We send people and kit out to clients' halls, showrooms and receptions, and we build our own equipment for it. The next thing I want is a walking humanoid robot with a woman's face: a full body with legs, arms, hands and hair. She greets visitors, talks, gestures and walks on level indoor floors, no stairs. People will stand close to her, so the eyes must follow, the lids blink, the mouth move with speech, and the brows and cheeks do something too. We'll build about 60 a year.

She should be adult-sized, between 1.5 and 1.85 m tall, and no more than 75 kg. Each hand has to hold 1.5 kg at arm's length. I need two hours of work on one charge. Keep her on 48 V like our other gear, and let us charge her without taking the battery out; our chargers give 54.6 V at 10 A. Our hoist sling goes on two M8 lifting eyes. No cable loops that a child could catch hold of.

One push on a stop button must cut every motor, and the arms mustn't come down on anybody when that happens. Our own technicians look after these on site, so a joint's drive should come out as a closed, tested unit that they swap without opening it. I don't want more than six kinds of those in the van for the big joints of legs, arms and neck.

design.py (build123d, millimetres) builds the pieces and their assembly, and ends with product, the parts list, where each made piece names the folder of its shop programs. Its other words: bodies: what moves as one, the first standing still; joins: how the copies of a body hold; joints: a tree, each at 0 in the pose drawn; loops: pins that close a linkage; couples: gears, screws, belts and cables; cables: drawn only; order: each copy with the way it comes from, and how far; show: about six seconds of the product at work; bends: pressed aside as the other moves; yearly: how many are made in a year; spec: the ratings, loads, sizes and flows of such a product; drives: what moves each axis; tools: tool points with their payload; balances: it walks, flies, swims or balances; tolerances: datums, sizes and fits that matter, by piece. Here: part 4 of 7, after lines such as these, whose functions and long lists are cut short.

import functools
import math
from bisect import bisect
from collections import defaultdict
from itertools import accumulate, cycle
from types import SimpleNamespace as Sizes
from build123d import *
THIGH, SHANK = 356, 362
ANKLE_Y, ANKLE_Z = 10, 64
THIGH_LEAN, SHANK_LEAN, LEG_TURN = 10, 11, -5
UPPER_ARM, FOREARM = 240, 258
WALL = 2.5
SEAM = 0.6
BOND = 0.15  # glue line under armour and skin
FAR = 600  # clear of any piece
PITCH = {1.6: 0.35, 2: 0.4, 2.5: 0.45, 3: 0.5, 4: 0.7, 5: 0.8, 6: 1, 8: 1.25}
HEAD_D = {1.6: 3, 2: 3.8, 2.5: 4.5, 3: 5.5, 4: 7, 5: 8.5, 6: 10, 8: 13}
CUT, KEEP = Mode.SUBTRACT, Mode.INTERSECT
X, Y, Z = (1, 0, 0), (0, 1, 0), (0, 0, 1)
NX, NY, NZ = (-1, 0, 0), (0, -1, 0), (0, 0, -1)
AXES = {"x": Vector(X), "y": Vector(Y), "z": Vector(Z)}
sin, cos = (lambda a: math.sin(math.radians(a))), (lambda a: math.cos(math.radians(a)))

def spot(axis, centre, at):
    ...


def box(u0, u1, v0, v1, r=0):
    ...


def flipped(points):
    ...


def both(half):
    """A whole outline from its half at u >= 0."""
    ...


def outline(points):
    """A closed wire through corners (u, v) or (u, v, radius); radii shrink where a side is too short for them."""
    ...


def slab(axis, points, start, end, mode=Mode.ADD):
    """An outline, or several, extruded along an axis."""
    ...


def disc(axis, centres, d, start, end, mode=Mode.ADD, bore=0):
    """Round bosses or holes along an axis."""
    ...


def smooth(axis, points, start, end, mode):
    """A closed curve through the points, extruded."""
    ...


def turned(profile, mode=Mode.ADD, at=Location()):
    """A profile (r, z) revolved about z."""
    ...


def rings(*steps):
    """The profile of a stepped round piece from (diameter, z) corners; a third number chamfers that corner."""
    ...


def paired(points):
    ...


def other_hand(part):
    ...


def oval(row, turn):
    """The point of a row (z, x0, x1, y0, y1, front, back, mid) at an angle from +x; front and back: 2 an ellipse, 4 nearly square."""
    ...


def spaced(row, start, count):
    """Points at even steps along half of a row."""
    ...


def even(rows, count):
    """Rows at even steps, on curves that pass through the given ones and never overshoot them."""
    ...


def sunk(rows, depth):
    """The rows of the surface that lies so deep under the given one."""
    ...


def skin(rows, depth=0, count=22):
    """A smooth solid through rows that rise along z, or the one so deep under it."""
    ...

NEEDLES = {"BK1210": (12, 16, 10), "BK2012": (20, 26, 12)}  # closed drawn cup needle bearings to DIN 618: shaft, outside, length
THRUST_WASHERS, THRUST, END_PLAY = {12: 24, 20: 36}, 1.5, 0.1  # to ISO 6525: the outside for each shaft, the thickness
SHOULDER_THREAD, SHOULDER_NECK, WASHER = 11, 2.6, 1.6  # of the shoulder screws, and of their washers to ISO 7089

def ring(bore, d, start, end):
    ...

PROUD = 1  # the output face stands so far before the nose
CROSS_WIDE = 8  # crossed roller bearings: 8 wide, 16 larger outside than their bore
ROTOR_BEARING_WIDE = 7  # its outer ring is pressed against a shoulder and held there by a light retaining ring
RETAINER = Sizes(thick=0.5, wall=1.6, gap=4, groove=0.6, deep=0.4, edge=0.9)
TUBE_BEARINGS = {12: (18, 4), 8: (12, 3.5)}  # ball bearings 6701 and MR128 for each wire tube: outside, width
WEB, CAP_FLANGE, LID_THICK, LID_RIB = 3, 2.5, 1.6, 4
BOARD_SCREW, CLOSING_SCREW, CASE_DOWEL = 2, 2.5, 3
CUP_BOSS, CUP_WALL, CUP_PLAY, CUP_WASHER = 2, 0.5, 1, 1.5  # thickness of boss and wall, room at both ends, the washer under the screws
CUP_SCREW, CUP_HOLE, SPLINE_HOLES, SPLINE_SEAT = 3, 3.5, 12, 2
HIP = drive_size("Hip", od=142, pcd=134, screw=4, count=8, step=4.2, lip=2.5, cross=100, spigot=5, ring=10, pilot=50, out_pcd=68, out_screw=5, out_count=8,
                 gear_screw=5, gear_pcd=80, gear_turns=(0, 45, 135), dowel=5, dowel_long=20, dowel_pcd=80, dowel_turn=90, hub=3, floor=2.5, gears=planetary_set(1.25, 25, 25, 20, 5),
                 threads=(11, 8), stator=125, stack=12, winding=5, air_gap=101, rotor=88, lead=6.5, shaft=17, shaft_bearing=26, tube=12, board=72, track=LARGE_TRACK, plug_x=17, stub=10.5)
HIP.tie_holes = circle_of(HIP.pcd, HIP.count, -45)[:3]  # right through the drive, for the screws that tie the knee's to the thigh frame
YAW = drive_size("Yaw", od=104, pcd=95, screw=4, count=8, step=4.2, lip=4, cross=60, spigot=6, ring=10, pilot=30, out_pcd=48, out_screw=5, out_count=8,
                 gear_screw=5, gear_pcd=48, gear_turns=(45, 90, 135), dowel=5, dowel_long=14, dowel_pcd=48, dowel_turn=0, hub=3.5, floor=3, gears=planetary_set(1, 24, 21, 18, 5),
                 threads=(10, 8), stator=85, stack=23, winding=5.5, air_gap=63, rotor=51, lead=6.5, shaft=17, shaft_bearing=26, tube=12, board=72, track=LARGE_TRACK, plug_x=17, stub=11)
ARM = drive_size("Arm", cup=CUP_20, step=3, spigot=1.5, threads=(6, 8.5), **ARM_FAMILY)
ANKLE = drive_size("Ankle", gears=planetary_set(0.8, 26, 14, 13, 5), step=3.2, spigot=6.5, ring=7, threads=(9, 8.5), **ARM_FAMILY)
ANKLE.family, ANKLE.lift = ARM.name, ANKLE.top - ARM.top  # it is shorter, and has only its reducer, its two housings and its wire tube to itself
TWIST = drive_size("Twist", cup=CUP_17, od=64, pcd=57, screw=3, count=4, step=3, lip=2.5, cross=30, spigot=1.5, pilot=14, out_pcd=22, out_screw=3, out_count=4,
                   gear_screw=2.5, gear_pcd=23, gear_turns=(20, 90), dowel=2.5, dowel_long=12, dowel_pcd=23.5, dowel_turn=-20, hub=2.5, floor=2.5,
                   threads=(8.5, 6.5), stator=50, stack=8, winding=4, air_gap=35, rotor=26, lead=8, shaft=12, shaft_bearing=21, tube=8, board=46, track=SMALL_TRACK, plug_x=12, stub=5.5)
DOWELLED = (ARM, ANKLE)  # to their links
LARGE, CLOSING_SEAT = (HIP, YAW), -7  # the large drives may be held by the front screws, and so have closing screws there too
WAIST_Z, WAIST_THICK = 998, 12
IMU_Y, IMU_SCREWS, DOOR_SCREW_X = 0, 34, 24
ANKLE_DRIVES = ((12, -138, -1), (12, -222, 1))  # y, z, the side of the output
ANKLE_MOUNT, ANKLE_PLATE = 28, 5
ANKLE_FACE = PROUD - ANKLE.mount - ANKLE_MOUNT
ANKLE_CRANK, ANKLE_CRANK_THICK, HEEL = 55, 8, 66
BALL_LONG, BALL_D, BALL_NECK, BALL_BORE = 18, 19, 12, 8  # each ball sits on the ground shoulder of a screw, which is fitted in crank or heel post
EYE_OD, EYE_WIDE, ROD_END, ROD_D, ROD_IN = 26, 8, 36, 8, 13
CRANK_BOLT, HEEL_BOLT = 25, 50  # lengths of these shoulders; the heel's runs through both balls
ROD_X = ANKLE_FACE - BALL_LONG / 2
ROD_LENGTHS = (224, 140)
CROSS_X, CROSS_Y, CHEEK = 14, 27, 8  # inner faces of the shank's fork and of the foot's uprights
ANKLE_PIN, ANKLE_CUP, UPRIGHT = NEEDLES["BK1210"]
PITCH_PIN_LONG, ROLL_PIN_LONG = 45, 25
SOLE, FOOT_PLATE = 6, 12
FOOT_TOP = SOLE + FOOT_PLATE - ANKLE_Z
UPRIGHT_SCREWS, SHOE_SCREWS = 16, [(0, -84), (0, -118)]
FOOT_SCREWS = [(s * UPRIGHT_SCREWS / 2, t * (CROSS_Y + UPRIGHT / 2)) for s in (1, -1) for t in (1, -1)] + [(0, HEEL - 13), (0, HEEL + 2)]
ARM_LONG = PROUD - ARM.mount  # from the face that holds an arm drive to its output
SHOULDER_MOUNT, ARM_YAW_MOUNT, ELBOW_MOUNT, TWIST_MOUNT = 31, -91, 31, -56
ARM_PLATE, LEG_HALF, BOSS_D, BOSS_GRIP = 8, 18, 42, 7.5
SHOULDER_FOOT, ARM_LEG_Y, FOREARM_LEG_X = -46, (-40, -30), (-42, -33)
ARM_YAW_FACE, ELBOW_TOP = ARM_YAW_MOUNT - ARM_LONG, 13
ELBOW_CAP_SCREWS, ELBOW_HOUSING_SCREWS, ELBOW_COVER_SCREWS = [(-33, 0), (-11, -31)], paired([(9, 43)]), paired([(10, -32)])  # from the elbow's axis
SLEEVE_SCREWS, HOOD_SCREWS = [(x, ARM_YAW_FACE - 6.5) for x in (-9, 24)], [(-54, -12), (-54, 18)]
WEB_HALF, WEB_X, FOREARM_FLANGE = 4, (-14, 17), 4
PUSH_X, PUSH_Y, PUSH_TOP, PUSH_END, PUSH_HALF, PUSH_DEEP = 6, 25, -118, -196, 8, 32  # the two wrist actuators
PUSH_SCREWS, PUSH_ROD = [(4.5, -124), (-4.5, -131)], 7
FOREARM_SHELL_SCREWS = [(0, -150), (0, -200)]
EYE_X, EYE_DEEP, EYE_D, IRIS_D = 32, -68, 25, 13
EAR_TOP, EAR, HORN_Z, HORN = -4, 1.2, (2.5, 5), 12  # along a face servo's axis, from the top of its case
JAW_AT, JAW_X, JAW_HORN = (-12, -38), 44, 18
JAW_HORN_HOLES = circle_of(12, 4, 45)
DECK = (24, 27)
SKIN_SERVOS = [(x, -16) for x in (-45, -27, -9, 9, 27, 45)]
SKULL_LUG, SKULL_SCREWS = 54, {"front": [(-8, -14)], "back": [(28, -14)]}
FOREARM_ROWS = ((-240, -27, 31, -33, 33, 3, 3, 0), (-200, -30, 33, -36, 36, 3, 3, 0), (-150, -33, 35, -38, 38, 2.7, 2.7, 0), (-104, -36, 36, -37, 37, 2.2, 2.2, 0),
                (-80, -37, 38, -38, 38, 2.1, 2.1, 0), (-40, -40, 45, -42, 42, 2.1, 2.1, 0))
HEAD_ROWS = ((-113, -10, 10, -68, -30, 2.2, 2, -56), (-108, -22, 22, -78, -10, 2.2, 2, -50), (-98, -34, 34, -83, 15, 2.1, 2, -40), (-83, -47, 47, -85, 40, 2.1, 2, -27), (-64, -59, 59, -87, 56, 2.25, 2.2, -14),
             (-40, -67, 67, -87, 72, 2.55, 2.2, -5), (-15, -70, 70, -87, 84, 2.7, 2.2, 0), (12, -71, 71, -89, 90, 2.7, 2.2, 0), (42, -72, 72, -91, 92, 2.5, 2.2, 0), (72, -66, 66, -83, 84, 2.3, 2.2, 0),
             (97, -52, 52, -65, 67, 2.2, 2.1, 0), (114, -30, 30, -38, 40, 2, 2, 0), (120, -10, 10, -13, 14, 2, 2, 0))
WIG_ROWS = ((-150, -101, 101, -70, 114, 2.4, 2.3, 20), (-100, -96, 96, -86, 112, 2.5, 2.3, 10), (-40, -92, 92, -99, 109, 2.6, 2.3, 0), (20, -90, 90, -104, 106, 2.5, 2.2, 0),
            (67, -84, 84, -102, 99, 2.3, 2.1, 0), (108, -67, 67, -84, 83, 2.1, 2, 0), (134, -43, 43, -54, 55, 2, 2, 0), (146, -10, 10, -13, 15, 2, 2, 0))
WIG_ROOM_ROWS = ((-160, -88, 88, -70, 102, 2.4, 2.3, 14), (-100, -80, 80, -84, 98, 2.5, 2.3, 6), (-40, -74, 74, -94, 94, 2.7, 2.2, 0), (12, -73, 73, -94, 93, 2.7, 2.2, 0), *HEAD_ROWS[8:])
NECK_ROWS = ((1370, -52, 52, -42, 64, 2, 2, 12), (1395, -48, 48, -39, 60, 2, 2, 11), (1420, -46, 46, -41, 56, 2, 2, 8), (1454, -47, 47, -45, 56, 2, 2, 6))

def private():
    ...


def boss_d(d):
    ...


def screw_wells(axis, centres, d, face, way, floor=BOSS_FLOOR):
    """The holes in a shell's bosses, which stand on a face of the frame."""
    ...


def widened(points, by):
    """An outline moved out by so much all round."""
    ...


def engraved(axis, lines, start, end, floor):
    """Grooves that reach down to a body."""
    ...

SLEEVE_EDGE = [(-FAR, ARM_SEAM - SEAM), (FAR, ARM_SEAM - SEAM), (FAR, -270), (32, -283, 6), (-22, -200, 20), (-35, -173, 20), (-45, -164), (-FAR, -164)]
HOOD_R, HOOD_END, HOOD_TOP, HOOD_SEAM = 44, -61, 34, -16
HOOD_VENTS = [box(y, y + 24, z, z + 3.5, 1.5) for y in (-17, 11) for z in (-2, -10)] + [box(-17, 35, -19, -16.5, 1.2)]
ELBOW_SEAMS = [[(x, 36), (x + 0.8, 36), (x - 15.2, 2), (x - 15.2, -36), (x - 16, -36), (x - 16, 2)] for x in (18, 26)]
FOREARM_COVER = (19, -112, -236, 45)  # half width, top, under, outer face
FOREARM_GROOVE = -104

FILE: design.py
def make_shoulder_hood_left():
    edge = [(HOOD_END, 20), (HOOD_END, HOOD_TOP, 3), (-HOOD_R / 2, HOOD_R, HOOD_R), (HOOD_R, HOOD_R, HOOD_R), (HOOD_R, -HOOD_R / 3, HOOD_R), (HOOD_R - 12, -29), (0, 0), (-40, 20)]
    with BuildPart() as hood:
        slab("y", edge, -25.6, 44)
        fillet(hood.edges().filter_by(lambda e: abs(e.center().Y - 9) > 33 and (e.center().Z > HOOD_TOP + 1 or e.center().X > HOOD_R - 8)), 2)
        slab("y", [(-FAR, 26), (-46, 26), (-46, HOOD_TOP + 1), (-HOOD_R / 2, HOOD_R - WALL, HOOD_R), (HOOD_R - WALL, HOOD_R - WALL, HOOD_R - WALL), (HOOD_R - WALL, -HOOD_R / 3, HOOD_R), (HOOD_R - 17, -32), (-FAR, -32)], -FAR, FAR, CUT)
        slab("x", HOOD_VENTS, HOOD_R / 2, FAR, CUT)
        slab("y", box(HOOD_SEAM, HOOD_SEAM + 1, HOOD_R - 0.8, FAR), -FAR, FAR, CUT)
        screw_wells("z", HOOD_SCREWS, 3, 26, 1, 4)
    return hood.part


def make_shoulder_hood_right():
    return other_hand(make_shoulder_hood_left())


def make_elbow_cap_left():
    """The half of the elbow's outer face that the sleeve leaves bare."""
    face, r = ELBOW_MOUNT + ARM_PLATE, ARM.od / 2 + 1
    with BuildPart() as cap:
        turned([(0, face), (r, face), (r, face + 5, 2), (0, face + 5)], at=Plane.YZ.location)
        disc("x", ARM.holes, HEAD_D[3] + 1, face, face + 3.4, CUT)
        slab("x", box(-6.5, 6.5, -5, 26, 1), face, face + 3.8, CUT)
        screw_wells("x", ELBOW_CAP_SCREWS, 2.5, face, 1, 2)
        slab("x", [(y, z + UPPER_ARM, *r) for y, z, *r in widened(SLEEVE_EDGE, 1)], -FAR, FAR, CUT)
    return cap.part


def make_elbow_cap_right():
    return other_hand(make_elbow_cap_left())


def make_elbow_housing():
    """Round the elbow drive and up into the sleeve; its origin lies on the elbow's axis."""
    r, top, end = ARM.od / 2 + 2.3, UPPER_ARM + ARM_YAW_FACE - ELBOW_TOP - 0.5, ELBOW_MOUNT - ARM_LONG + 2
    with BuildPart() as housing:
        disc("x", (0, 0), 2 * r, end, ELBOW_MOUNT)
        slab("z", box(end, ELBOW_MOUNT, -20, 20), 0, top)
        fillet(housing.edges().filter_by(Axis.X).filter_by(lambda e: 20 < e.center().Z < top - 1), 6)
        engraved("y", ELBOW_SEAMS, -FAR, -21, ring(0, 2 * r - 1, -FAR, FAR).moved(Plane.YZ.location))
        disc("x", (0, 0), ARM.od + 0.3, end, ELBOW_MOUNT, CUT)
        slab("z", box(end + 2, FAR, -18, 18, 2), r + 1, top, CUT)
        disc("x", ELBOW_HOUSING_SCREWS, 7, ELBOW_MOUNT - 11, ELBOW_MOUNT)
        disc("x", ELBOW_HOUSING_SCREWS, 2.3, ELBOW_MOUNT - 11, ELBOW_MOUNT, CUT)
    return housing.part


def make_elbow_cover():
    """Over the inner side of the elbow, on the forearm bracket."""
    out, r = FOREARM_LEG_X[0], ARM.od / 2 + 1
    edge = [(-r, r, r), (r, r, r), (r, -r / 2, r), (20, TWIST_MOUNT, 5), (-20, TWIST_MOUNT, 5), (-r, -r / 2, r)]
    with BuildPart() as cover:
        slab("x", edge, out - 5, ELBOW_MOUNT - ARM_LONG + 1.2)
        fillet(cover.faces().sort_by(Axis.X)[0].edges(), 4)
        slab("x", [(u, v, rr - 2) for u, v, rr in widened(edge, -2)], out, 0, CUT)
        slab("x", box(-5, 5, -46, 5, 5), out - 3.4, out, CUT)
        screw_wells("x", ELBOW_COVER_SCREWS, 3, out, -1, 2)
        slab("x", box(-FAR, FAR, -FAR, TWIST_MOUNT + ARM_PLATE), out, 0, CUT)
    return cover.part


def make_forearm_shell():
    half, top, under, _ = FOREARM_COVER
    with private() as room:
        add(skin(FOREARM_ROWS, WALL))
        disc("x", FOREARM_SHELL_SCREWS, boss_d(3), WEB_X[0], -FAR, CUT)
    with BuildPart() as shell:
        add(skin(FOREARM_ROWS))
        engraved("z", box(-60, 60, -60, 60), FOREARM_GROOVE, FOREARM_GROOVE + 1, skin(FOREARM_ROWS, 1))
        add(room.part, mode=CUT)
        slab("y", [(-60, -60), (0, -60, 60), (60, -52), (60, under), (-60, under)], -FAR, FAR, KEEP)
        slab("y", box(PUSH_X - half - 0.4, PUSH_X + half + 0.4, -FAR, top + 0.4, 8), -FAR, FAR, CUT)
        screw_wells("x", FOREARM_SHELL_SCREWS, 3, WEB_X[0], -1)
    return shell.part


def make_forearm_cover():
    """Its origin lies on the actuator's rod, level with the elbow."""
    half, top, under, face = FOREARM_COVER
    seat, face = PUSH_DEEP - PUSH_Y, face - PUSH_Y
    with BuildPart() as cover:
        slab("y", box(-half, half, under, top, 8), 0, face)
        fillet(cover.faces().sort_by(Axis.Y)[-1].edges(), 7)
        slab("y", box(2 - half, half - 2, under - 9, top - 2, 6), 0, face - 8, CUT)
        slab("y", box(7 - half, half - 7, under + 7, top - 7, 3), 0, face - 2.5, CUT)
        slab("y", box(-10, 10, -137, -118, 3), seat, face - 2)
        disc("y", PUSH_SCREWS, HEAD_D[3] + 1, seat, seat + 3.4, CUT)
        screw_wells("y", flipped(PUSH_SCREWS), 3, seat, 1, 5)
    return cover.part


# ---------------------------------------------------------------- face and hair
MOUTH_Z, MOUTH_WIDE = -68, 21
MOUTH = both([(0, MOUTH_Z + 2), (12, MOUTH_Z + 2), (MOUTH_WIDE - 2, MOUTH_Z + 0.4), (12, MOUTH_Z - 2.4), (0, MOUTH_Z - 3.2)])
FACE_WALL, FACE_EDGE, LINE_BOSS = 2.6, -4, 5
BROW_TOP, FACE_DRAFT = (-84, 78), 5  # under the wig the skin's top edge rises toward the back, so that the halves of its mould shut at that angle
FACE_TOP_EDGE = [(y, BROW_TOP[1] + (y - BROW_TOP[0]) * sin(FACE_DRAFT) / cos(FACE_DRAFT)) for y in (-FAR, FACE_EDGE)]
FACE_OUTLINE = [*FACE_TOP_EDGE, (FACE_EDGE, -72), (-24, -100), (-24, -130), (-FAR, -130)]  # seen from the side
NECK_ENDS = (NECK_ROWS[0][0] + 2, NECK_ROWS[-1][0] - 2)
# The skin is a soft silicone, Shore A 10. It is free between cheekbones and chin, and pulls on the open jaw with about 1 N m.
# Steel studs are moulded into bosses of the skin. Each boss lies in a socket of skull or jaw, on a magnet at its floor
TEMPLE_STUD, TEMPLE_WINDOW = (59, -12, -27), (20, 8)  # its socket grazes the side of the skull, and is opened there by a window so long and high
SKULL_STUDS, JAW_STUDS = paired([(22, 62, -74), TEMPLE_STUD, (0, -50, -80)]), paired([(16, -90, -70), (0, -92, -76)])  # x, z, y of the stud's face
STUD, STUD_BOSS, MAGNET, SOCKET_WALL = Sizes(d=8, long=3.5, neck=4, groove=(1.2, 2.7)), 11, (8, 3), 1.5
SKIN_BOSSES = {"smile": (28, -68, -67), "cheek": (44, -32, -66), "brow": (26, 30, -77)}  # each line is sewn through one
# The relief of the face: x, z, half width, reach below, reach above, height.
RELIEF = ((0, -38, 8.5, 6.5, 17, 15), (0, -10, 6.5, 20, 18, 4), (10, -42, 5.5, 4.5, 6.5, 5.5), (0, -58, 20, 14, 12, 2),  # tip, bridge and wings of the nose, muzzle
          (5, -63.5, 10, 4, 3.6, 3), (0, -74, 12, 4.6, 4.4, 5.4), (0, -85, 14, 4, 4, -0.8), (0, -98, 14, 9, 9, 2.2),  # lips, the dip under them, chin
          (23, -67.5, 5, 6, 6, -1), (37, -36, 21, 24, 18, 4.2), (27, 1, 17, 11, 12, -6), (32, 22, 22, 7, 12, 0.8))  # mouth corner, cheek, eye socket, brow
LID_REACH = 23  # so far beside the eye the lid runs out into the temple
EYE_OPENING = [(17.5, -2), (24, 3.6), (33, 5.2), (41, 3.8), (46.5, 0.8), (41, -3.4), (33, -5), (24, -4)]


def face_point(row, turn, depth):
    """A point on the face, so deep under its surface; the lids drape over the eyeballs."""
    p = oval(row, turn)
    relief = RELIEF[3:] if depth else RELIEF
    high = sum(h * math.exp(-(((p.X - x * s) / w) ** 2) - ((p.Z - z) / (up if p.Z > z else down)) ** 2) for x, z, w, down, up, h in relief for s in ((1, -1) if x else (1,)))
    y, aside = p.Y - high, abs(p.X) - EYE_X
    lid = EYE_DEEP - EYE_D / 2 - 3.4 + depth + (aside**2 + p.Z**2) / 30 + (aside / LID_REACH) ** 8
    return Vector(p.X, -1.2 * math.log(math.exp(-y / 1.2) + math.exp(-lid / 1.2)), p.Z)


@functools.cache
def face_body(depth):
    """The front of the head, closed by a flat back."""
    wires, count = [], 22
    for row in sunk([row for row in even(HEAD_ROWS, 71) if row[0] < HEAD_ROWS[-3][0]], depth):
        power = row[5]
        shares = [math.sin(math.pi / 2 * (0.45 * k / count + 0.55 * (k / count) ** 2)) for k in range(count + 1)]
        half = [face_point(row, -math.degrees(math.acos(min(s ** (power / 2), 1))), depth) for s in shares]
        half += [Vector(row[2], row[7] + (20 + depth - row[7]) * f, row[0]) for f in (0.25, 0.6, 1)]
        points = [Vector(-p.X, p.Y, p.Z) for p in half[:0:-1]] + half
        wires.append(Wire([Edge.make_spline(points, parameters=list(range(len(points)))), Edge.make_line(points[-1], points[0])]))
    return Solid.make_loft(wires)


def face_outside():
    with private() as mask:
        add(face_body(0))
        slab("x", FACE_OUTLINE, -FAR, FAR, KEEP)
        for opening in (EYE_OPENING, flipped(EYE_OPENING), MOUTH):
            smooth("y", opening, -FAR, -60, CUT)
    return mask.part


def face_inside():
    with private() as room:
        add(face_body(FACE_WALL))
        for d, bosses in ((STUD_BOSS, SKULL_STUDS + JAW_STUDS), (LINE_BOSS, paired(list(SKIN_BOSSES.values())))):
            for x, z, end in bosses:
                disc("y", (x, z), d, -FAR, end, CUT)
    return room.part


def make_skin_stud():
    """Its face lies on z = 0; the silicone keys into its groove."""
    (start, end), k = STUD.groove, STUD
    with BuildPart() as stud:
        turned(rings((0, 0), (k.d, 0), (k.d, start), (k.neck, start), (k.neck, end), (k.d, end), (k.d, k.long), (0, k.long)))
    return stud.part


def skin_studs():
    return [Plane((x, y, z), X, NY).location * make_skin_stud() for x, z, y in SKULL_STUDS + JAW_STUDS]


def make_skin_magnet():
    return ring(0, MAGNET[0], 0, MAGNET[1])


def make_face_skin():
    studs = skin_studs()
    with BuildPart() as face:
        add(face_outside())
        add(face_inside(), mode=CUT)
        add(studs, mode=CUT)
    return face.part


def make_neck_skin():
    with BuildPart() as neck:
        add(skin(NECK_ROWS, count=8))
        add(skin(NECK_ROWS, WALL, 8), mode=CUT)
        slab("z", box(-FAR, FAR, -FAR, FAR), *NECK_ENDS, KEEP)
    return neck.part


BROW = [(14, 17), (20, 20.5, 10), (40, 24, 20), (54, 18.5), (40, 21.3, 20), (20, 17.3, 10)]
LASH = [(17.5, -0.6), (23.5, 5.2, 10), (33, 7, 14), (42, 5.6, 10), (49.5, 2.6), (46.8, 1.2), (41, 4, 10), (33, 5.3, 14), (24, 3.8, 10)]


def tuft(edge):
    # A strip of hair on lace, which lies on the skin
    with BuildPart() as hair:
        add(face_body(0).moved(Pos(0, -0.9)))
        slab("y", edge, -FAR, -50, KEEP)
        add(face_body(0).moved(Pos(0, -0.05)), mode=CUT)
    return hair.part


def make_eyebrow_left():
    return tuft(BROW)


def make_eyebrow_right():
    return other_hand(make_eyebrow_left())


def make_eyelash_left():
    return tuft(LASH)


def make_eyelash_right():
    return other_hand(make_eyelash_left())


SKULL_DEEP, SKULL_SPLIT, PALATE, GUM = FACE_WALL + 0.5, 10, -59, -80
WIG_TAPE, WIG_TAPE_Z = (0, 32), 116
SKIN_EYELETS = {"smile": [(54, -40, 34), (50, -46, -44)], "cheek": [(51, -55, 34)], "brow": [(26, -77, 47)]}  # on the skull, where the lines turn
LINE_D = 0.5
JAW_EDGE = [(-2, -28, 10), (-2, -52, 10), (-48, -96, 20), (-56, -102, 10), (-FAR, -102), (-FAR, GUM), (-60, GUM, 10), (-24, -52, 10), (-22, -28, 10)]
EYE_WINDOW = both([(0, 24), (54, 24, 16), (50, -40, 14), (0, -40)])


@functools.cache
def skull_wall():
    with private() as room:
        add(skin(HEAD_ROWS, SKULL_DEEP + 2, 30))
        for s in (1, -1):
            disc("x", sum(SKULL_SCREWS.values(), []), boss_d(3), s * SKULL_LUG, s * FAR, CUT)
            disc("x", JAW_AT, JAW_HORN + 1 if s > 0 else 11, s * JAW_X, s * FAR, CUT)
        slab("x", [box(-FAR, -62, PALATE, PALATE + 2), box(-FAR, -60, GUM - 2, GUM)], -FAR, FAR, CUT)
    with private() as shell:
        add(skin(HEAD_ROWS, SKULL_DEEP, 30))
        add(room.part, mode=CUT)
    return shell.part


def skin_line(name):
    """On the left side: from the tip of its horn through the eyelets to the top of its boss."""
    (x, y), (u, z, tip) = SKIN_SERVOS[-1 - list(SKIN_BOSSES).index(name)], SKIN_BOSSES[name]
    return [(x + HORN, y - 4, DECK[1] - EAR_TOP + EAR + HORN_Z[1] + 1), *SKIN_EYELETS[name], (u, tip - 1.5, z + LINE_BOSS / 2)]


def eyelet(before, corner, after):
    """A lug from the skull's wall, with a rounded hole round the bend of a line."""
    back, on = ((Vector(p) - Vector(corner)).normalized() for p in (before, after))
    way, out = (on - back).normalized(), Vector(*corner[:2])
    place = Plane(Vector(corner) + (back + on).normalized() * 5 * LINE_D * (1 / sin(back.get_angle(on) / 2) - 1), out - way * out.dot(way), way)
    with BuildSketch(place.offset(-1.2)) as lug:
        add(Face(outline([(-3.4, -3.4, 3.4), (18, -5), (18, 5), (-3.4, 3.4, 3.4)])))
    extrude(lug.sketch, 2.4)
    turned([(0, -1.2), (2, -1.2), (1.1, -0.6, 0.8), (1.1, 0.6, 0.8), (2, 1.2), (0, 1.2)], CUT, place.location)


def stud_sockets(studs):
    """Cups in the wall that take the skin's bosses, each with a seat for a magnet in its floor."""
    d, high = MAGNET
    with private() as cups:
        for x, z, y in studs:
            disc("y", (x, z), STUD_BOSS + 0.4 + 2 * SOCKET_WALL, y - 7, y + high + SOCKET_WALL)
        add(skin(HEAD_ROWS, SKULL_DEEP + 1, 30), mode=KEEP)
    add(cups.part)
    for x, z, y in studs:
        disc("y", (x, z), STUD_BOSS + 0.4, -FAR, y, CUT)
        disc("y", (x, z), d + 0.3, y, y + high, CUT)


def make_skull_front():
    with private() as lugs:
        for line in (hand(skin_line(name)) for name in SKIN_BOSSES for hand in (list, flipped)):
            for corner in zip(line, line[1:], line[2:]):
                eyelet(*corner)
        add(skin(HEAD_ROWS, SKULL_DEEP + 1, 30), mode=KEEP)
    with BuildPart() as skull:
        add(skull_wall())
        slab("x", [(-FAR, FAR), (SKULL_SPLIT, FAR), (SKULL_SPLIT, -24), (-27, -24, 8), (-30, -50, 8), (-42, PALATE), (-FAR, PALATE)], -FAR, FAR, KEEP)
        slab("y", EYE_WINDOW, -FAR, -50, CUT)
        add(lugs.part)
        stud_sockets(SKULL_STUDS)
        slab("y", [box(x - 3.5, x + 3.5, z - 12, z + 9.5, 3.5) for x, z, _ in paired([SKIN_BOSSES["brow"]])], -FAR, -70, CUT)
        (x, z, y), (long, high) = TEMPLE_STUD, TEMPLE_WINDOW
        for s in (1, -1):
            slab("x", box(y - long, y - 0.5, z - high / 2, z + high / 2, 1), s * x, s * FAR, CUT)
            screw_wells("x", SKULL_SCREWS["front"], 3, s * SKULL_LUG, s)
    return skull.part


def make_skull_back():
    with BuildPart() as skull:
        add(skull_wall())
        slab("x", [(SKULL_SPLIT + SEAM / 2, FAR), (FAR, FAR), (FAR, -12), (SKULL_SPLIT + SEAM / 2, -52)], -FAR, FAR, KEEP)
        disc("z", WIG_TAPE, 26, WIG_TAPE_Z - 8, WIG_TAPE_Z)
        for s in (1, -1):
            screw_wells("x", SKULL_SCREWS["back"], 3, s * SKULL_LUG, s)
    return skull.part


def make_jaw():
    with BuildPart() as jaw:
        add(skull_wall())
        slab("x", JAW_EDGE, -FAR, FAR, KEEP)
        screw_wells("x", [(JAW_AT[0] + y, JAW_AT[1] + z) for y, z in JAW_HORN_HOLES], 2, JAW_X, 1)
        stud_sockets(JAW_STUDS)
        disc("x", JAW_AT, 3.2, -FAR, 0, CUT)
    return jaw.part


def teeth(root, tip, front):
    with BuildPart() as row:
        slab("z", both([(0, front), (14, front, 20), (23, front + 15), (19, front + 15), (12, front + 4, 16), (0, front + 4)]), root, tip)
        slab("y", [box(x - 0.3, x + 0.3, (root + tip) / 2, 2 * tip - root) for x in (-19, -14, -7.5, 0, 7.5, 14, 19)], -FAR, front + 2, CUT)
    return row.part


def make_upper_teeth():
    return teeth(PALATE - 0.05, MOUTH_Z - 0.6, -81)


def make_lower_teeth():
    return teeth(GUM + 0.05, MOUTH_Z - 3.4, -79)


LOCKS, LOCK_DEEP = 54, 0.8  # the hair is one body, ribbed into locks
FRINGE = [(-12, 76), (-2, 50, 60), (18, 24, 60), (48, 8, 10), (58, -20, 40), (58, -160), (-66, -160), (-64, -10, 80), (-52, 30, 80), (-30, 60, 60)]
HAIR_ENDS = {1: [(-72, -66), (-58, -84), (-50, -74), (-38, -96), (-28, -86), (-14, -104), (-4, -95), (10, -108), (24, -100), (40, -108), (90, -106), (94, -136)],
             -1: [(-72, -70), (-56, -104), (-46, -96), (-32, -126), (-20, -116), (-4, -136), (10, -126), (28, -138), (40, -108), (90, -106), (94, -136)]}


def make_wig():
    wires = []
    for row in even(WIG_ROWS, 16):
        points = spaced(row, 0, 2 * LOCKS)[0][:-1] + spaced(row, 180, 2 * LOCKS)[0][:-1]
        deep = LOCK_DEEP * row[2] / WIG_ROWS[0][2]
        points = [p + Vector(p.X, p.Y).normalized() * deep * (sin(120 * k) * (0.7 + 0.3 * sin(25 * k + row[0])) + 0.7 * sin(55 * k + row[0] / 2) + 0.8 * sin(20 * k - row[0] / 3)) for k, p in enumerate(points)]
        wires.append(Wire([Edge.make_spline(points, periodic=True, parameters=list(range(len(points) + 1)))]))
    with BuildPart() as wig:
        add(Solid.make_loft(wires))
        add(skin(WIG_ROOM_ROWS, -0.6, 30), mode=CUT)
        disc("z", WIG_TAPE, 30, WIG_TAPE_Z, WIG_TAPE_Z + 8)
        disc("z", WIG_TAPE, 30, WIG_TAPE_Z - 8, WIG_TAPE_Z + BOND, CUT)
        slab("y", FRINGE, -FAR, -10, CUT)
        for s, ends in HAIR_ENDS.items():
            slab("x", [(-FAR, -66), *ends, (FAR, -136), (FAR, -FAR), (-FAR, -FAR)], s * 52, s * FAR, CUT)
        slab("z", box(-FAR, FAR, -FAR, FAR), -FAR, -136, CUT)
    return wig.part

# ================================================================ where each copy goes
RED, GOLD, BLACK, GRAPHITE = "#7d1222 paint", "#cfa45c paint", "#191b20 paint", "#34373d paint"
ANODISED, SKIN_TONE = "#1d1f23 anodised", "#ebc7b1 plastic"
ALLOY, STEEL, NYLON = "aluminium 7075-T6", "alloy steel 42CrMo4", "PA12"
PIECES, PLACES, BODIES = {}, defaultdict(list), defaultdict(list, torso=[])
JOINS, JOINTS, LOOPS, COUPLES, DRIVES, GROUPS, ORDER, CABLES, TOOLS = ([] for _ in range(9))


def made(material, finish, *names, **more):
    for name in names:
        PIECES[name] = {"folder": name.lower().replace(" ", "_"), "material": material, "finish": finish, **more}


def pair(*names):
    return [f"{name} {side}" for name in names for side in ("left", "right")]


def bought(what, material, finish, parts, **more):
    """A unit as sold: the grams of each of its parts."""
    for name, grams in parts.items():
        PIECES[name] = {"bought": what, "material": material, "finish": finish, "grams": grams, **more}


def threads(d, starts, way, male=False):
    return [{"male": male, "d": d, "pitch": PITCH[d], "from": list(p), "to": list(Vector(p) + Vector(way))} for p in starts]


def rounded(vector):
    return [round(v, 4) for v in vector]


class Link:
    """A body and its frame. Places are given for the left side; side -1 mirrors them."""

    def __init__(self, body, frame=Location(), side=1):
        self.body, self.frame, self.side = body, frame, side

    def next(self, body, shift=(0, 0, 0), turn=(0, 0, 0)):
        s = self.side
        return Link(body, self.frame * Location((s * shift[0], *shift[1:]), (turn[0], s * turn[1], s * turn[2])), s)

    def point(self, p):
        return (self.frame * Pos(self.side * p[0], *p[1:])).position

    def way(self, v):
        return (self.point(v) - self.frame.position).normalized()

    def at(self, p=(0, 0, 0), z=Z, x=None):
        """The place of a piece whose z and x axes point so; left out, x is the link's own, or its y for a piece that lies across."""
        return Plane(self.point(p), self.way(x or (Y if abs(z[0]) > 0.9 else (self.side, 0, 0))), self.way(z)).location

    def put(self, piece, p=(0, 0, 0), z=Z, x=None):
        if piece not in PIECES:
            piece += " left" if self.side > 0 else " right"
        PLACES[piece].append(self.at(p, z, x))
        BODIES[self.body].append(f"{piece}-{len(PLACES[piece])}")
        return BODIES[self.body][-1]

    def fit(self, steps, piece, way, p=(0, 0, 0), z=Z, x=None, travel=150):
        copy = self.put(piece, p, z, x)
        self.step(steps, [copy], way, travel)
        return copy

    def step(self, steps, copies, way, travel=150):
        """way: where the copies come from, or a list of moves from their place outward."""
        how = {"path": [rounded(self.way(move) * Vector(move).length) for move in way]} if isinstance(way, list) else {"from": rounded(self.way(way)), "travel": travel}
        steps.append({"put": copies, **(how if steps else {})})

    def screws(self, steps, kind, d, length, axis, centres, seat, out, travel=30):
        """Screws whose heads bear at seat and look toward out along the axis."""
        standard = {"Cap": "ISO4762 M", "Countersunk": "ISO10642 M", "Tapping": "TAPPING "}[kind]
        name, way = f"Tapping screw {d}x{length}" if kind == "Tapping" else f"{kind} screw M{d}x{length}, thread lock", tuple(AXES[axis] * out)
        PIECES[name] = {"bought": f"{standard}{d}x{length}", "finish": "steel" if kind == "Cap" and d > 3 else "blackened steel"}
        copies = [self.put(name, tuple(spot(axis, centre, seat)), way) for centre in centres]
        self.step(steps, copies, way, length + travel)
        return copies

    def inserts(self, steps, host, d, length, axis, centres, face, out):
        PIECES[f"Insert M{d}"] = {"bought": f"INSERT M{d}x{length}"}
        copies = [self.put(f"Insert M{d}", tuple(spot(axis, centre, face)), tuple(AXES[axis] * out)) for centre in centres]
        self.step(steps, copies, tuple(AXES[axis] * out), length + 4)
        join("press", host, *copies)

    def stick(self, steps, host, piece, way, *place, **more):
        """A piece that is glued on."""
        join("glue", host, copy := self.fit(steps, piece, way, *place, **more))
        return copy

    def pin(self, d, length, p, z):
        PIECES[f"Pin {d}x{length}"] = {"bought": f"ISO2338 {d}x{length}"}
        return self.put(f"Pin {d}x{length}", p, z)

    def knurled_pin(self, d, length, p, z, knurl="one end knurled 0.2 proud"):
        """For sintered nylon, whose holes stray more than a plain pin's fit."""
        bought(f"hinge pin {d} x {length}, {knurl}", "stainless steel 303", "steel", {f"Knurled pin {d}x{length}": round(d * d * length / 160, 1)})
        return self.put(f"Knurled pin {d}x{length}", p, z)

    def hard_pin(self, d, length, p, z):
        bought(f"hardened and ground pin {d} x {length}, 60 HRC", "bearing steel", "ground steel", {f"Hard pin {d}x{length}": round(d * d * length / 160, 1)})
        return self.put(f"Hard pin {d}x{length}", p, z)

    def dowels(self, steps, host, d, length, axis, centres, start, out):
        """Dowels that are pressed into the host from the side out; start: their inner end."""
        way = tuple(AXES[axis] * out)
        self.step(steps, pins := [self.hard_pin(d, length, tuple(spot(axis, centre, start)), way) for centre in centres], way, length + 10)
        join("press", host, *pins)

    def joint(self, name, moves, p, axis, span=None, kind="hinge", **more):
        way = self.way(axis) * (1 if kind == "slide" else self.side)
        JOINTS.append({"name": name, "type": kind, "on": self.body, "moves": moves.body, "at": rounded(self.point(p)), "axis": rounded(way), **({"range": span} if span else {}), **more})

    def loop(self, other, p, axis=X, **more):
        LOOPS.append({"between": [self.body, other.body], "at": rounded(self.point(p)), "axis": rounded(self.way(axis)), **more})


def group(name, steps):
    GROUPS.append({"group": name, "steps": steps})
    return ["@" + name]


def join(how, first, *others):
    JOINS.extend([first, other, how] for other in others)


def stock_length(d, least):
    """No M3 x 12 is kept: at the bench it would be taken for the 14."""
    return next(n for n in (6, 8, 10, 12, 14, 16, 18, 20, 22, 25, 30, 35, 40) if n >= least and (d, n) != (3, 12))


# ---------------------------------------------------------------- drives
PLANETARY, STRAIN_WAVE = ("ring gear", "output ring gear", "sun gear", "planet set"), ("circular spline", "flexspline", "wave generator")
for k, motor, grams, cross_kn, gear_grams in ((HIP, "3 N m, peak 9 N m, 1800 rpm", (480, 170, 140), 19.3, (560, 420, 35, 170)), (YAW, "2.4 N m, peak 6.7 N m, 2000 rpm", (460, 190, 85), 11.7, (370, 170, 20, 115)),
                                              (ANKLE, "0.5 N m, peak 1.4 N m, 3700 rpm", (140, 54, 56), 5.9, (145, 75, 17, 35)), (TWIST, "0.25 N m, peak 0.7 N m, 4000 rpm", (84, 33, 44), 4.4, None)):
    n = k.family
    made(ALLOY, ANODISED, *(f"{n} {part}" for part in ("gear case", "motor housing", "cap")))
    made(ALLOY, "aluminium", f"{n} output flange", f"{n} rotor hub")
    made("stainless steel 304", "steel", f"{n} wire tube")
    bought(f"frameless torque motor {k.stator} x {k.stack}, bore {k.rotor}, 48 V, {motor}", "laminated silicon steel", "copper", {f"{n} stator": grams[0]})
    bought(PIECES[f"{n} stator"]["bought"], "steel ring with neodymium magnets", "nickel", {f"{n} rotor": grams[1]})
    bought(f"crossed roller bearing {k.cross} x {k.cross_od} x {CROSS_WIDE}{', full complement' * (k in LARGE)}, {cross_kn} kN", "bearing steel", "ground steel",
           {f"{n} output bearing outer ring": round(0.55 * grams[2]), f"{n} output bearing inner ring": round(0.45 * grams[2])})
    bought(f"double row ball bearing {k.shaft} x {k.shaft_bearing} x {ROTOR_BEARING_WIDE}, sealed", "bearing steel", "ground steel", {f"{n} rotor bearing outer ring": k.shaft // 2, f"{n} rotor bearing inner ring": k.shaft // 3})
    bought(f"single-turn retaining ring for a bore of {k.shaft_bearing}, {RETAINER.thick} thick", "stainless spring steel 301", "steel", {f"Retaining ring {k.shaft_bearing}": round(k.shaft_bearing / 55, 1)}, flexible=True)
    bought("ball bearing {} x {} x {}, shielded".format(k.tube, *TUBE_BEARINGS[k.tube]), "bearing steel", "ground steel", {f"{n} tube bearing outer ring": k.tube / 8, f"{n} tube bearing inner ring": k.tube / 16})
    bought(f"rotary lip seal {k.cross + 6} x {k.cross + 10}", "rubber NBR", "black rubber", {f"{n} output seal": 1})
    bought("magnetic encoder ring {}, incremental, 14 poles on a track of {} to {}, N42SH".format(k.encoder, *k.track), "neodymium on aluminium", "nickel",
           {f"{n} rotor encoder ring": round(k.encoder**2 / 250 + k.tube / 3)})
    bought(f"magnetic encoder ring {k.tube + 9}, absolute, magnetised across, N42SH", "neodymium", "nickel", {f"{n} output encoder ring": round(k.tube / 4 + 1.3, 1)})
    if g := k.gears:
        bought(f"compound planetary reducer set {k.od}, {g.ratio:.4g} to 1: module {g.module}, sun {g.sun}, {g.planets} stepped planets {g.large} and {g.small}, rings {g.fixed} and {g.output}",
               "case-hardened steel", "bright steel", dict(zip((f"{n} {part}" for part in PLANETARY), gear_grams)))
        PIECES[f"{n} output ring gear"]["threads"] = threads(k.gear_screw, [(*c, k.seat + k.hub) for c in k.gear_holes], (0, 0, -k.hub - k.floor))
made(ALLOY, ANODISED, "Ankle gear case", "Ankle motor housing")
made("stainless steel 304", "steel", "Ankle wire tube")
for k, what, grams in ((ARM, "short cup component set 20, 100 to 1, 28 N m", (80, 21, 60)), (TWIST, "short cup component set 17, 50 to 1, 11 N m", (48, 16, 40))):
    bought("strain wave reducer, " + what, "alloy steel", "bright steel", dict(zip((f"{k.name} {part}" for part in STRAIN_WAVE), grams)))
    made(STEEL, "blackened steel", f"{k.name} clamp disc")
    made(ALLOY, ANODISED, f"{k.name} cup housing")
    made("stainless steel 304", "steel", f"{k.name} cup washer")
bought("thin spring-applied brake 0.4 N m, 24 V, 42 x 7", "steel", "blackened steel", {"Arm brake": 32, "Arm brake disc": 6})
made("FR4", "green", "Hip driver board", "Arm driver board")
made(NYLON, "#2b2d31 plastic", "Hip lid", "Arm lid", "Twist lid")
# size, reducer, ratio, rated and peak N m, degrees a second; the planetary sets pass on 0.90, 0.87 and 0.79 of their motors' work
HIP_DRIVE, YAW_DRIVE, ANKLE_DRIVE = ((k, PLANETARY, round(k.gears.ratio, 2), *rating) for k, *rating in ((HIP, 75, 225, 385), (YAW, 76, 150, 325), (ANKLE, 22, 60, 385)))
ARM_DRIVE, TWIST_DRIVE = (ARM, STRAIN_WAVE, -100, 28, 57, 220), (TWIST, STRAIN_WAVE, -50, 8.5, 23, 480)

class Drive:
    """A joint drive, built up and closed on the bench. face: the middle of its output face on the link that holds it; way: where the output looks."""

    def __init__(self, name, kind, link, out, face, way, axis, span, held="rear", entry=None):
        k, gears, ratio, rated, peak, speed = kind
        self.k, self.name, self.held, steps = k, name, held, []
        own, n, rear = k.name + " ", k.family + " ", (0, 0, k.lift)
        nose = Vector(face) - Vector(way) * PROUD
        self.case = case = Link(link.body, link.at(tuple(nose), way, entry))
        self.out = turns = Link(out.body, Plane(case.frame.position, out.way(Y if abs(way[0]) > 0.9 else (out.side, 0, 0)), link.way(way)).location)
        spins, brake, floor = Link(name + " rotor", case.frame), kind is ARM_DRIVE, k.seat - k.floor

        shell = case.fit(steps, own + "gear case", Z)
        bearing = [case.put(n + "output bearing outer ring"), turns.put(n + "output bearing inner ring")]
        case.step(steps, bearing, NZ, 30)
        join("press", shell, case.fit(steps, n + "output seal", Z, travel=20))
        shaft = []
        flange = turns.fit(shaft, n + "output flange", Z)
        tube = turns.fit(shaft, own + "wire tube", NZ, travel=30)
        case.step(steps, group(name + " shaft", shaft), Z, 90)
        reducer = [case.put(n + gears[0]), turns.put(n + gears[1])]
        if k.cup:
            turns.fit(steps, n + "clamp disc", NZ, travel=80)
        else:
            reducer.append(Link(name + " planets", case.frame).put(n + gears[3]))
            case.step(steps, reducer, NZ, 80)
        turns.dowels(steps, flange, k.dowel, k.dowel_long, "z", k.gear_dowels, floor + 0.5, 1)
        turns.screws(steps, "Cap", k.gear_screw, round(k.gear_screw_seat - floor - 0.5), "z", k.gear_holes, k.gear_screw_seat, 1)
        if k.cup:
            case.fit(steps, n + "cup housing", NZ, travel=80)
            case.step(steps, reducer, NZ, 80)
            turns.fit(steps, n + "cup washer", NZ, (0, 0, floor - CUP_BOSS - CUP_WASHER), travel=80)
            turns.screws(steps, "Cap", CUP_SCREW, 8, "z", k.boss_holes, floor - CUP_BOSS - CUP_WASHER, -1)

        motor = []
        housing = case.fit(motor, own + "motor housing", Z)
        races = [case.put(n + "rotor bearing outer ring", rear), spins.put(n + "rotor bearing inner ring", rear)]
        case.step(motor, races, Z, 20)
        join("snap", housing, case.fit(motor, f"Retaining ring {k.shaft_bearing}", Z, (0, 0, k.race_top), travel=20))
        if k is ANKLE:
            case.dowels(motor, housing, CASE_DOWEL, 12, "z", [k.case_dowel], k.ring_end - 6, 1)
        if k in DOWELLED:
            case.dowels(motor, housing, CASE_DOWEL, 12, "z", [k.case_dowel], k.housing_end + 5.5, -1)
        stator = case.fit(motor, n + "stator", NZ, rear, travel=60)
        join("glue", housing, stator)
        join("press", housing, races[0])
        rotor = []
        hub = spins.fit(rotor, n + "rotor hub", Z, rear)
        spins.step(rotor, steady := [spins.put(n + "tube bearing outer ring", rear), turns.put(n + "tube bearing inner ring", rear)], NZ, 40)
        magnets = spins.fit(rotor, n + "rotor", NZ, rear, travel=40)
        join("glue", hub, magnets, spins.fit(rotor, n + "rotor encoder ring", NZ, rear, travel=20))
        if brake:
            discs = [case.put("Arm brake"), spins.put("Arm brake disc")]
            case.step(motor, discs, NZ, 40)
            join("glue", housing, discs[0])
            join("glue", hub, discs[1])
        case.step(motor, group(name + " rotor set", rotor), NZ, 70)
        pinion = spins.fit(motor, n + gears[2], Z, travel=20)  # the hub stands on an anvil
        join("press", hub, pinion, races[1], steady[0])
        case.step(steps, group(name + " motor", motor), NZ, 80)
        join("press", tube, flange, steady[1])
        if k in LARGE:
            case.screws(steps, "Cap", CLOSING_SCREW, 25, "z", k.closing_holes, CLOSING_SEAT, 1)
        if held != "front":
            self.front_screws(steps, 0)
        join("glue", tube, turns.fit(steps, n + "output encoder ring", NZ, rear, travel=20))

        back = []
        case.fit(back, n + "cap", Z, rear)
        case.fit(back, "Hip driver board" if k in LARGE else "Arm driver board", Z, (0, 0, k.board_z), NZ, NX, 20)
        case.screws(back, "Cap", BOARD_SCREW, 4, "z", k.board_holes, k.board_z, 1)
        case.step(steps, group(name + " cap", back), NZ, 20)  # the motor's leads pass through the board, and are soldered from behind
        case.screws(steps, "Countersunk", CLOSING_SCREW, 6, "z", k.closing_holes, k.mount, -1)
        if held != "rear":
            self.rear_screws(steps, 0)
        self.bench, self.unit = steps, group(name + " drive", steps)

        link.joint(name, out, face, axis, span)
        link.joint(name + " rotor", spins, face, axis)
        COUPLES.append({"follows": name + " rotor", "drive": name, "ratio": ratio, "between": [pinion, reducer[1]], "unit": True})
        if gears is PLANETARY:
            link.joint(name + " planets", Link(name + " planets"), face, axis)
            COUPLES.append({"follows": name + " planets", "drive": name, "ratio": round(ratio / (1 + k.gears.fixed / k.gears.sun), 2), "between": [reducer[2], reducer[1]], "unit": True})
        DRIVES.append({"joint": name, "by": [stator, magnets], "rated": rated, "peak": peak, "speed": speed, "brake": brake})

    def close(self, steps, plate):
        """The lid goes on when the cables are plugged."""
        k = self.k
        self.case.fit(steps, k.family + " lid", NZ, (0, 0, k.lift), travel=plate + 7)
        self.case.screws(steps, "Countersunk", BOARD_SCREW, 4, "z", k.board_holes, k.lid_end, -1, plate + 3)

    def front_screws(self, steps, plate):
        k = self.k
        self.case.screws(steps, "Cap", k.screw, stock_length(k.screw, plate - k.step - k.ring_end + 1.3 * k.screw), "z", k.front_holes, plate - k.step, 1)

    def rear_screws(self, steps, plate):
        k = self.k
        self.case.screws(steps, "Cap", k.screw, stock_length(k.screw, plate + CAP_FLANGE + 1.3 * k.screw), "z", k.holes, k.mount - plate, -1)

    def mount(self, steps, plate, travel=30, closed=False):
        """Sets the drive into its link, whose plate is so thick, and screws it fast."""
        self.case.step(steps, self.unit, NZ if self.held == "front" else Z, travel)
        (self.front_screws if self.held == "front" else self.rear_screws)(steps, plate)
        if self.k not in LARGE and not closed:
            self.close(steps, plate)

    def output_screws(self, steps, grip, kind="Cap", travel=30):
        k = self.k
        self.out.screws(steps, kind, k.out_screw, stock_length(k.out_screw, grip + 1.4 * k.out_screw), "z", k.out_holes, PROUD + grip, 1, travel)


# ---------------------------------------------------------------- legs
made(ALLOY, ANODISED, "Pelvis block", "Hip plate", "Roll bracket", "Ankle upright", "Heel post", "Foot plate", *pair("Yaw bracket", "Thigh frame", "Thigh lid", "Shank frame"))
made(ALLOY, "aluminium", "Ankle cross", "Ankle crank")
made(STEEL, "blackened steel", "Knee crank", "Knee coupler")
made("bearing steel 100Cr6", "ground steel", "Knee pin")
made("stainless steel 304", "steel", "Long ankle rod", "Short ankle rod")
bought("wrapped composite bush 12 x 14 x 10, 16.8 kN", "steel, bronze and PTFE", "bronze", {"Coupler bush": 3})
bought("wrapped composite bush 18 x 20 x 10, 25.2 kN", "steel, bronze and PTFE", "bronze", {"Crank bush": 4.5})
bought("high-misalignment female rod end M8, bore 8, 10 kN", "zinc steel", "chrome", {"Rod end": 32, "Rod end ball": 20})
for length, grams in ((CRANK_BOLT, 17), (HEEL_BOLT, 27)):
    bought(f"shoulder screw 8 x {length}, M6, ISO 7379, class 12.9", "alloy steel", "blackened steel", {f"Shoulder screw 8x{length}": grams},
           threads=threads(6, [(0, 0, -length - SHOULDER_NECK)], (0, 0, SHOULDER_NECK - SHOULDER_THREAD), male=True))
PIECES["Washer M6"], PIECES["Nut M6, thread lock"] = {"bought": "ISO7089 M6"}, {"bought": "ISO4032 M6"}
PIECES["Rod end"]["threads"] = threads(ROD_D, [(0, 0, -ROD_END)], (0, 0, 16))
for (name, (d, outside, length)), kn, grams in zip(NEEDLES.items(), (6.4, 12.2), (5, 17)):
    bought(f"closed needle bearing {name}, {d} x {outside} x {length}, {kn} kN", "case-hardened sheet steel", "bright steel", {f"Needle bearing {name}": grams})
    bought(f"composite thrust washer {d} x {THRUST_WASHERS[d]} x {THRUST}", "steel, bronze and PTFE", "bronze", {f"Thrust washer {d}": grams // 2})
PIECES["Rod lock nut"] = {"bought": "ISO4035 M8"}
torso = Link("torso")
pelvis_block = torso.fit(ORDER, "Pelvis block", Z)
bought("inertial sensor, six axes, CAN, 12 V 0.5 W", "aluminium", "red anodised aluminium", {"Inertial sensor": 25})
torso.fit(ORDER, "Inertial sensor", NZ, (0, IMU_Y, WAIST_Z - WAIST_THICK), NZ)
torso.screws(ORDER, "Cap", 3, 8, "z", paired([(IMU_SCREWS / 2, IMU_Y)]), WAIST_Z - WAIST_THICK - 2, -1)
made(NYLON, RED, *pair("Thigh shell", "Shin shell"))
made(NYLON, GRAPHITE, *pair("Thigh back"))
made(NYLON, BLACK, "Shoe", "Roll cover", "Yaw cover", *pair("Drum cover"))
made("rubber NR", "black rubber", "Sole")


def meeting(a, reach_a, b, reach_b, way):
    """Where two bars meet that swing about a and b; way picks the side."""
    a, b = Vector(a), Vector(b)
    span = (b - a).length
    along, unit = (reach_a**2 - reach_b**2 + span**2) / (2 * span), (b - a) / span
    return tuple(a + unit * along + Vector(-unit.Y, unit.X) * way * math.sqrt(reach_a**2 - along**2))[:2]


def ball_bolt(steps, link, length, y, start, grip, way):
    """A shoulder screw through the balls and their holder. Its shoulder is shorter than their grip, so that the nut clamps them."""
    out, end = (way, 0, 0), start + way * grip
    link.fit(steps, f"Shoulder screw 8x{length}", (-way, 0, 0), (start, y, 0), (-way, 0, 0), travel=length + 20)
    link.fit(steps, "Washer M6", out, (end, y, 0), out, travel=20)
    link.fit(steps, "Nut M6, thread lock", out, (end + way * WASHER, y, 0), out, travel=20)


def lower_leg(side, shank, foot):
    """Shank with its two drives, ankle and foot."""
    steps, cross = [], foot.next(f"{side} ankle cross")
    frame = shank.fit(steps, "Shank frame", Z)
    join("press", frame, shank.fit(steps, "Knee pin", X, z=X, travel=60))
    shank.joint(f"{side} ankle pitch", cross, (0, 0, -SHANK), X, [-20, 38])
    cross.joint(f"{side} ankle roll", foot, (0, 0, 0), Y, [-20, 20])
    parts = []
    block = cross.fit(parts, "Ankle cross", Z)
    for s in (1, -1):
        cross.dowels(parts, block, ANKLE_PIN, ROLL_PIN_LONG, "y", [(0, 0)], s * (CROSS_Y + UPRIGHT - 1 - ROLL_PIN_LONG), s)
    cross.step(steps, group(f"{side} ankle cross", parts), NZ, 50)
    for s in (1, -1):
        cross.fit(steps, f"Thrust washer {ANKLE_PIN}", NZ, (s * (CROSS_X - THRUST - END_PLAY), 0, 0), (s, 0, 0), travel=40)
    cross.dowels(steps, block, ANKLE_PIN, PITCH_PIN_LONG, "x", [(0, 0)], -PITCH_PIN_LONG / 2, 1)
    for s in (1, -1):
        join("press", frame, shank.fit(steps, "Needle bearing BK1210", (s, 0, 0), (s * CROSS_X, 0, -SHANK), (s, 0, 0), travel=20))
        cross.fit(steps, f"Thrust washer {ANKLE_PIN}", (0, s, 0), (0, s * (CROSS_Y - THRUST - END_PLAY), 0), (0, s, 0), travel=20)
        post = []
        upright = foot.fit(post, "Ankle upright", Z, (0, s * CROSS_Y, 0), Z, (s * foot.side, 0, 0))
        join("press", upright, foot.fit(post, "Needle bearing BK1210", (0, s, 0), (0, s * CROSS_Y, 0), (0, s, 0), travel=20))
        foot.step(steps, group(f"{side} upright {s}", post), (0, s, 0), 20)
    sole = []
    plate = foot.fit(sole, "Foot plate", Z)
    foot.fit(sole, "Heel post", Z, (0, HEEL, 0))
    foot.screws(sole, "Countersunk", 5, 20, "z", FOOT_SCREWS[4:], FOOT_TOP - FOOT_PLATE, -1)
    upper = []
    foot.inserts(upper, shoe := foot.fit(upper, "Shoe", Z), 4, 6, "z", SHOE_SCREWS, FOOT_TOP, -1)
    foot.step(sole, group(f"{side} shoe", upper), Z, 90)
    foot.screws(sole, "Countersunk", 4, 18, "z", SHOE_SCREWS, FOOT_TOP - FOOT_PLATE, -1)
    foot.step(steps, group(f"{side} foot", sole), NZ, 100)
    foot.screws(steps, "Countersunk", 5, 20, "z", FOOT_SCREWS[:4], FOOT_TOP - FOOT_PLATE, -1)
    join("glue", shoe, foot.stick(steps, plate, "Sole", NZ, (0, 0, -ANKLE_Z), travel=20))

    heel, drives = (HEEL * cos(SHANK_LEAN), -SHANK - HEEL * sin(SHANK_LEAN)), []
    for k, (y, z, way) in enumerate(ANKLE_DRIVES):
        name, length = f"{side} {('upper', 'lower')[k]} ankle", ROD_LENGTHS[k]
        eye = meeting((y, z), ANKLE_CRANK, heel, length, 1)
        crank = shank.next(name + " crank", (0, y, z), (math.degrees(math.atan2(eye[1] - z, eye[0] - y)), 0, 0))
        rod = shank.next(name + " rod", (way * ROD_X, *eye), (math.degrees(math.atan2(heel[0] - eye[0], eye[1] - heel[1])), 0, 0))
        drives.append(drive := Drive(name, ANKLE_DRIVE, shank, crank, (way * ANKLE_FACE, y, z), (way, 0, 0), X, [-24, 46], entry=Z))
        drive.mount(steps, ANKLE_PLATE, 90)
        bar = []
        rod.fit(bar, ("Long", "Short")[k] + " ankle rod", Z, (0, 0, ROD_IN - ROD_END), NZ)
        for end, holder, up in ((0, crank, 1), (-length, foot, -1)):
            rod.fit(bar, "Rod lock nut", (0, 0, up), (0, 0, end - up * ROD_END), (0, 0, -up), travel=30)
            rod.step(bar, [rod.put("Rod end", (0, 0, end), (0, 0, up)), Link(holder.body, rod.frame, rod.side).put("Rod end ball", (0, 0, end))], (0, 0, up), 30)
        crank.fit(bar, "Ankle crank", (way, 0, 0), (way * ANKLE_FACE, 0, 0), (way, 0, 0), travel=20)
        ball_bolt(bar, crank, CRANK_BOLT, ANKLE_CRANK, way * (ANKLE_FACE - BALL_LONG), BALL_LONG + ANKLE_CRANK_THICK, way)
        shank.step(steps, group(name + " linkage", bar), (way, 0, 0), 80)
        drive.output_screws(steps, ANKLE_CRANK_THICK, "Countersunk")
        rod.joint(name + " rod", rod, (0, 0, 0), Z, kind="ball", on=crank.body)
        rod.loop(foot, (0, 0, -length), type="ball")
    ball_bolt(steps, foot, HEEL_BOLT, HEEL, -ANKLE_FACE, 2 * ANKLE_FACE, 1)
    return steps, frame, drives
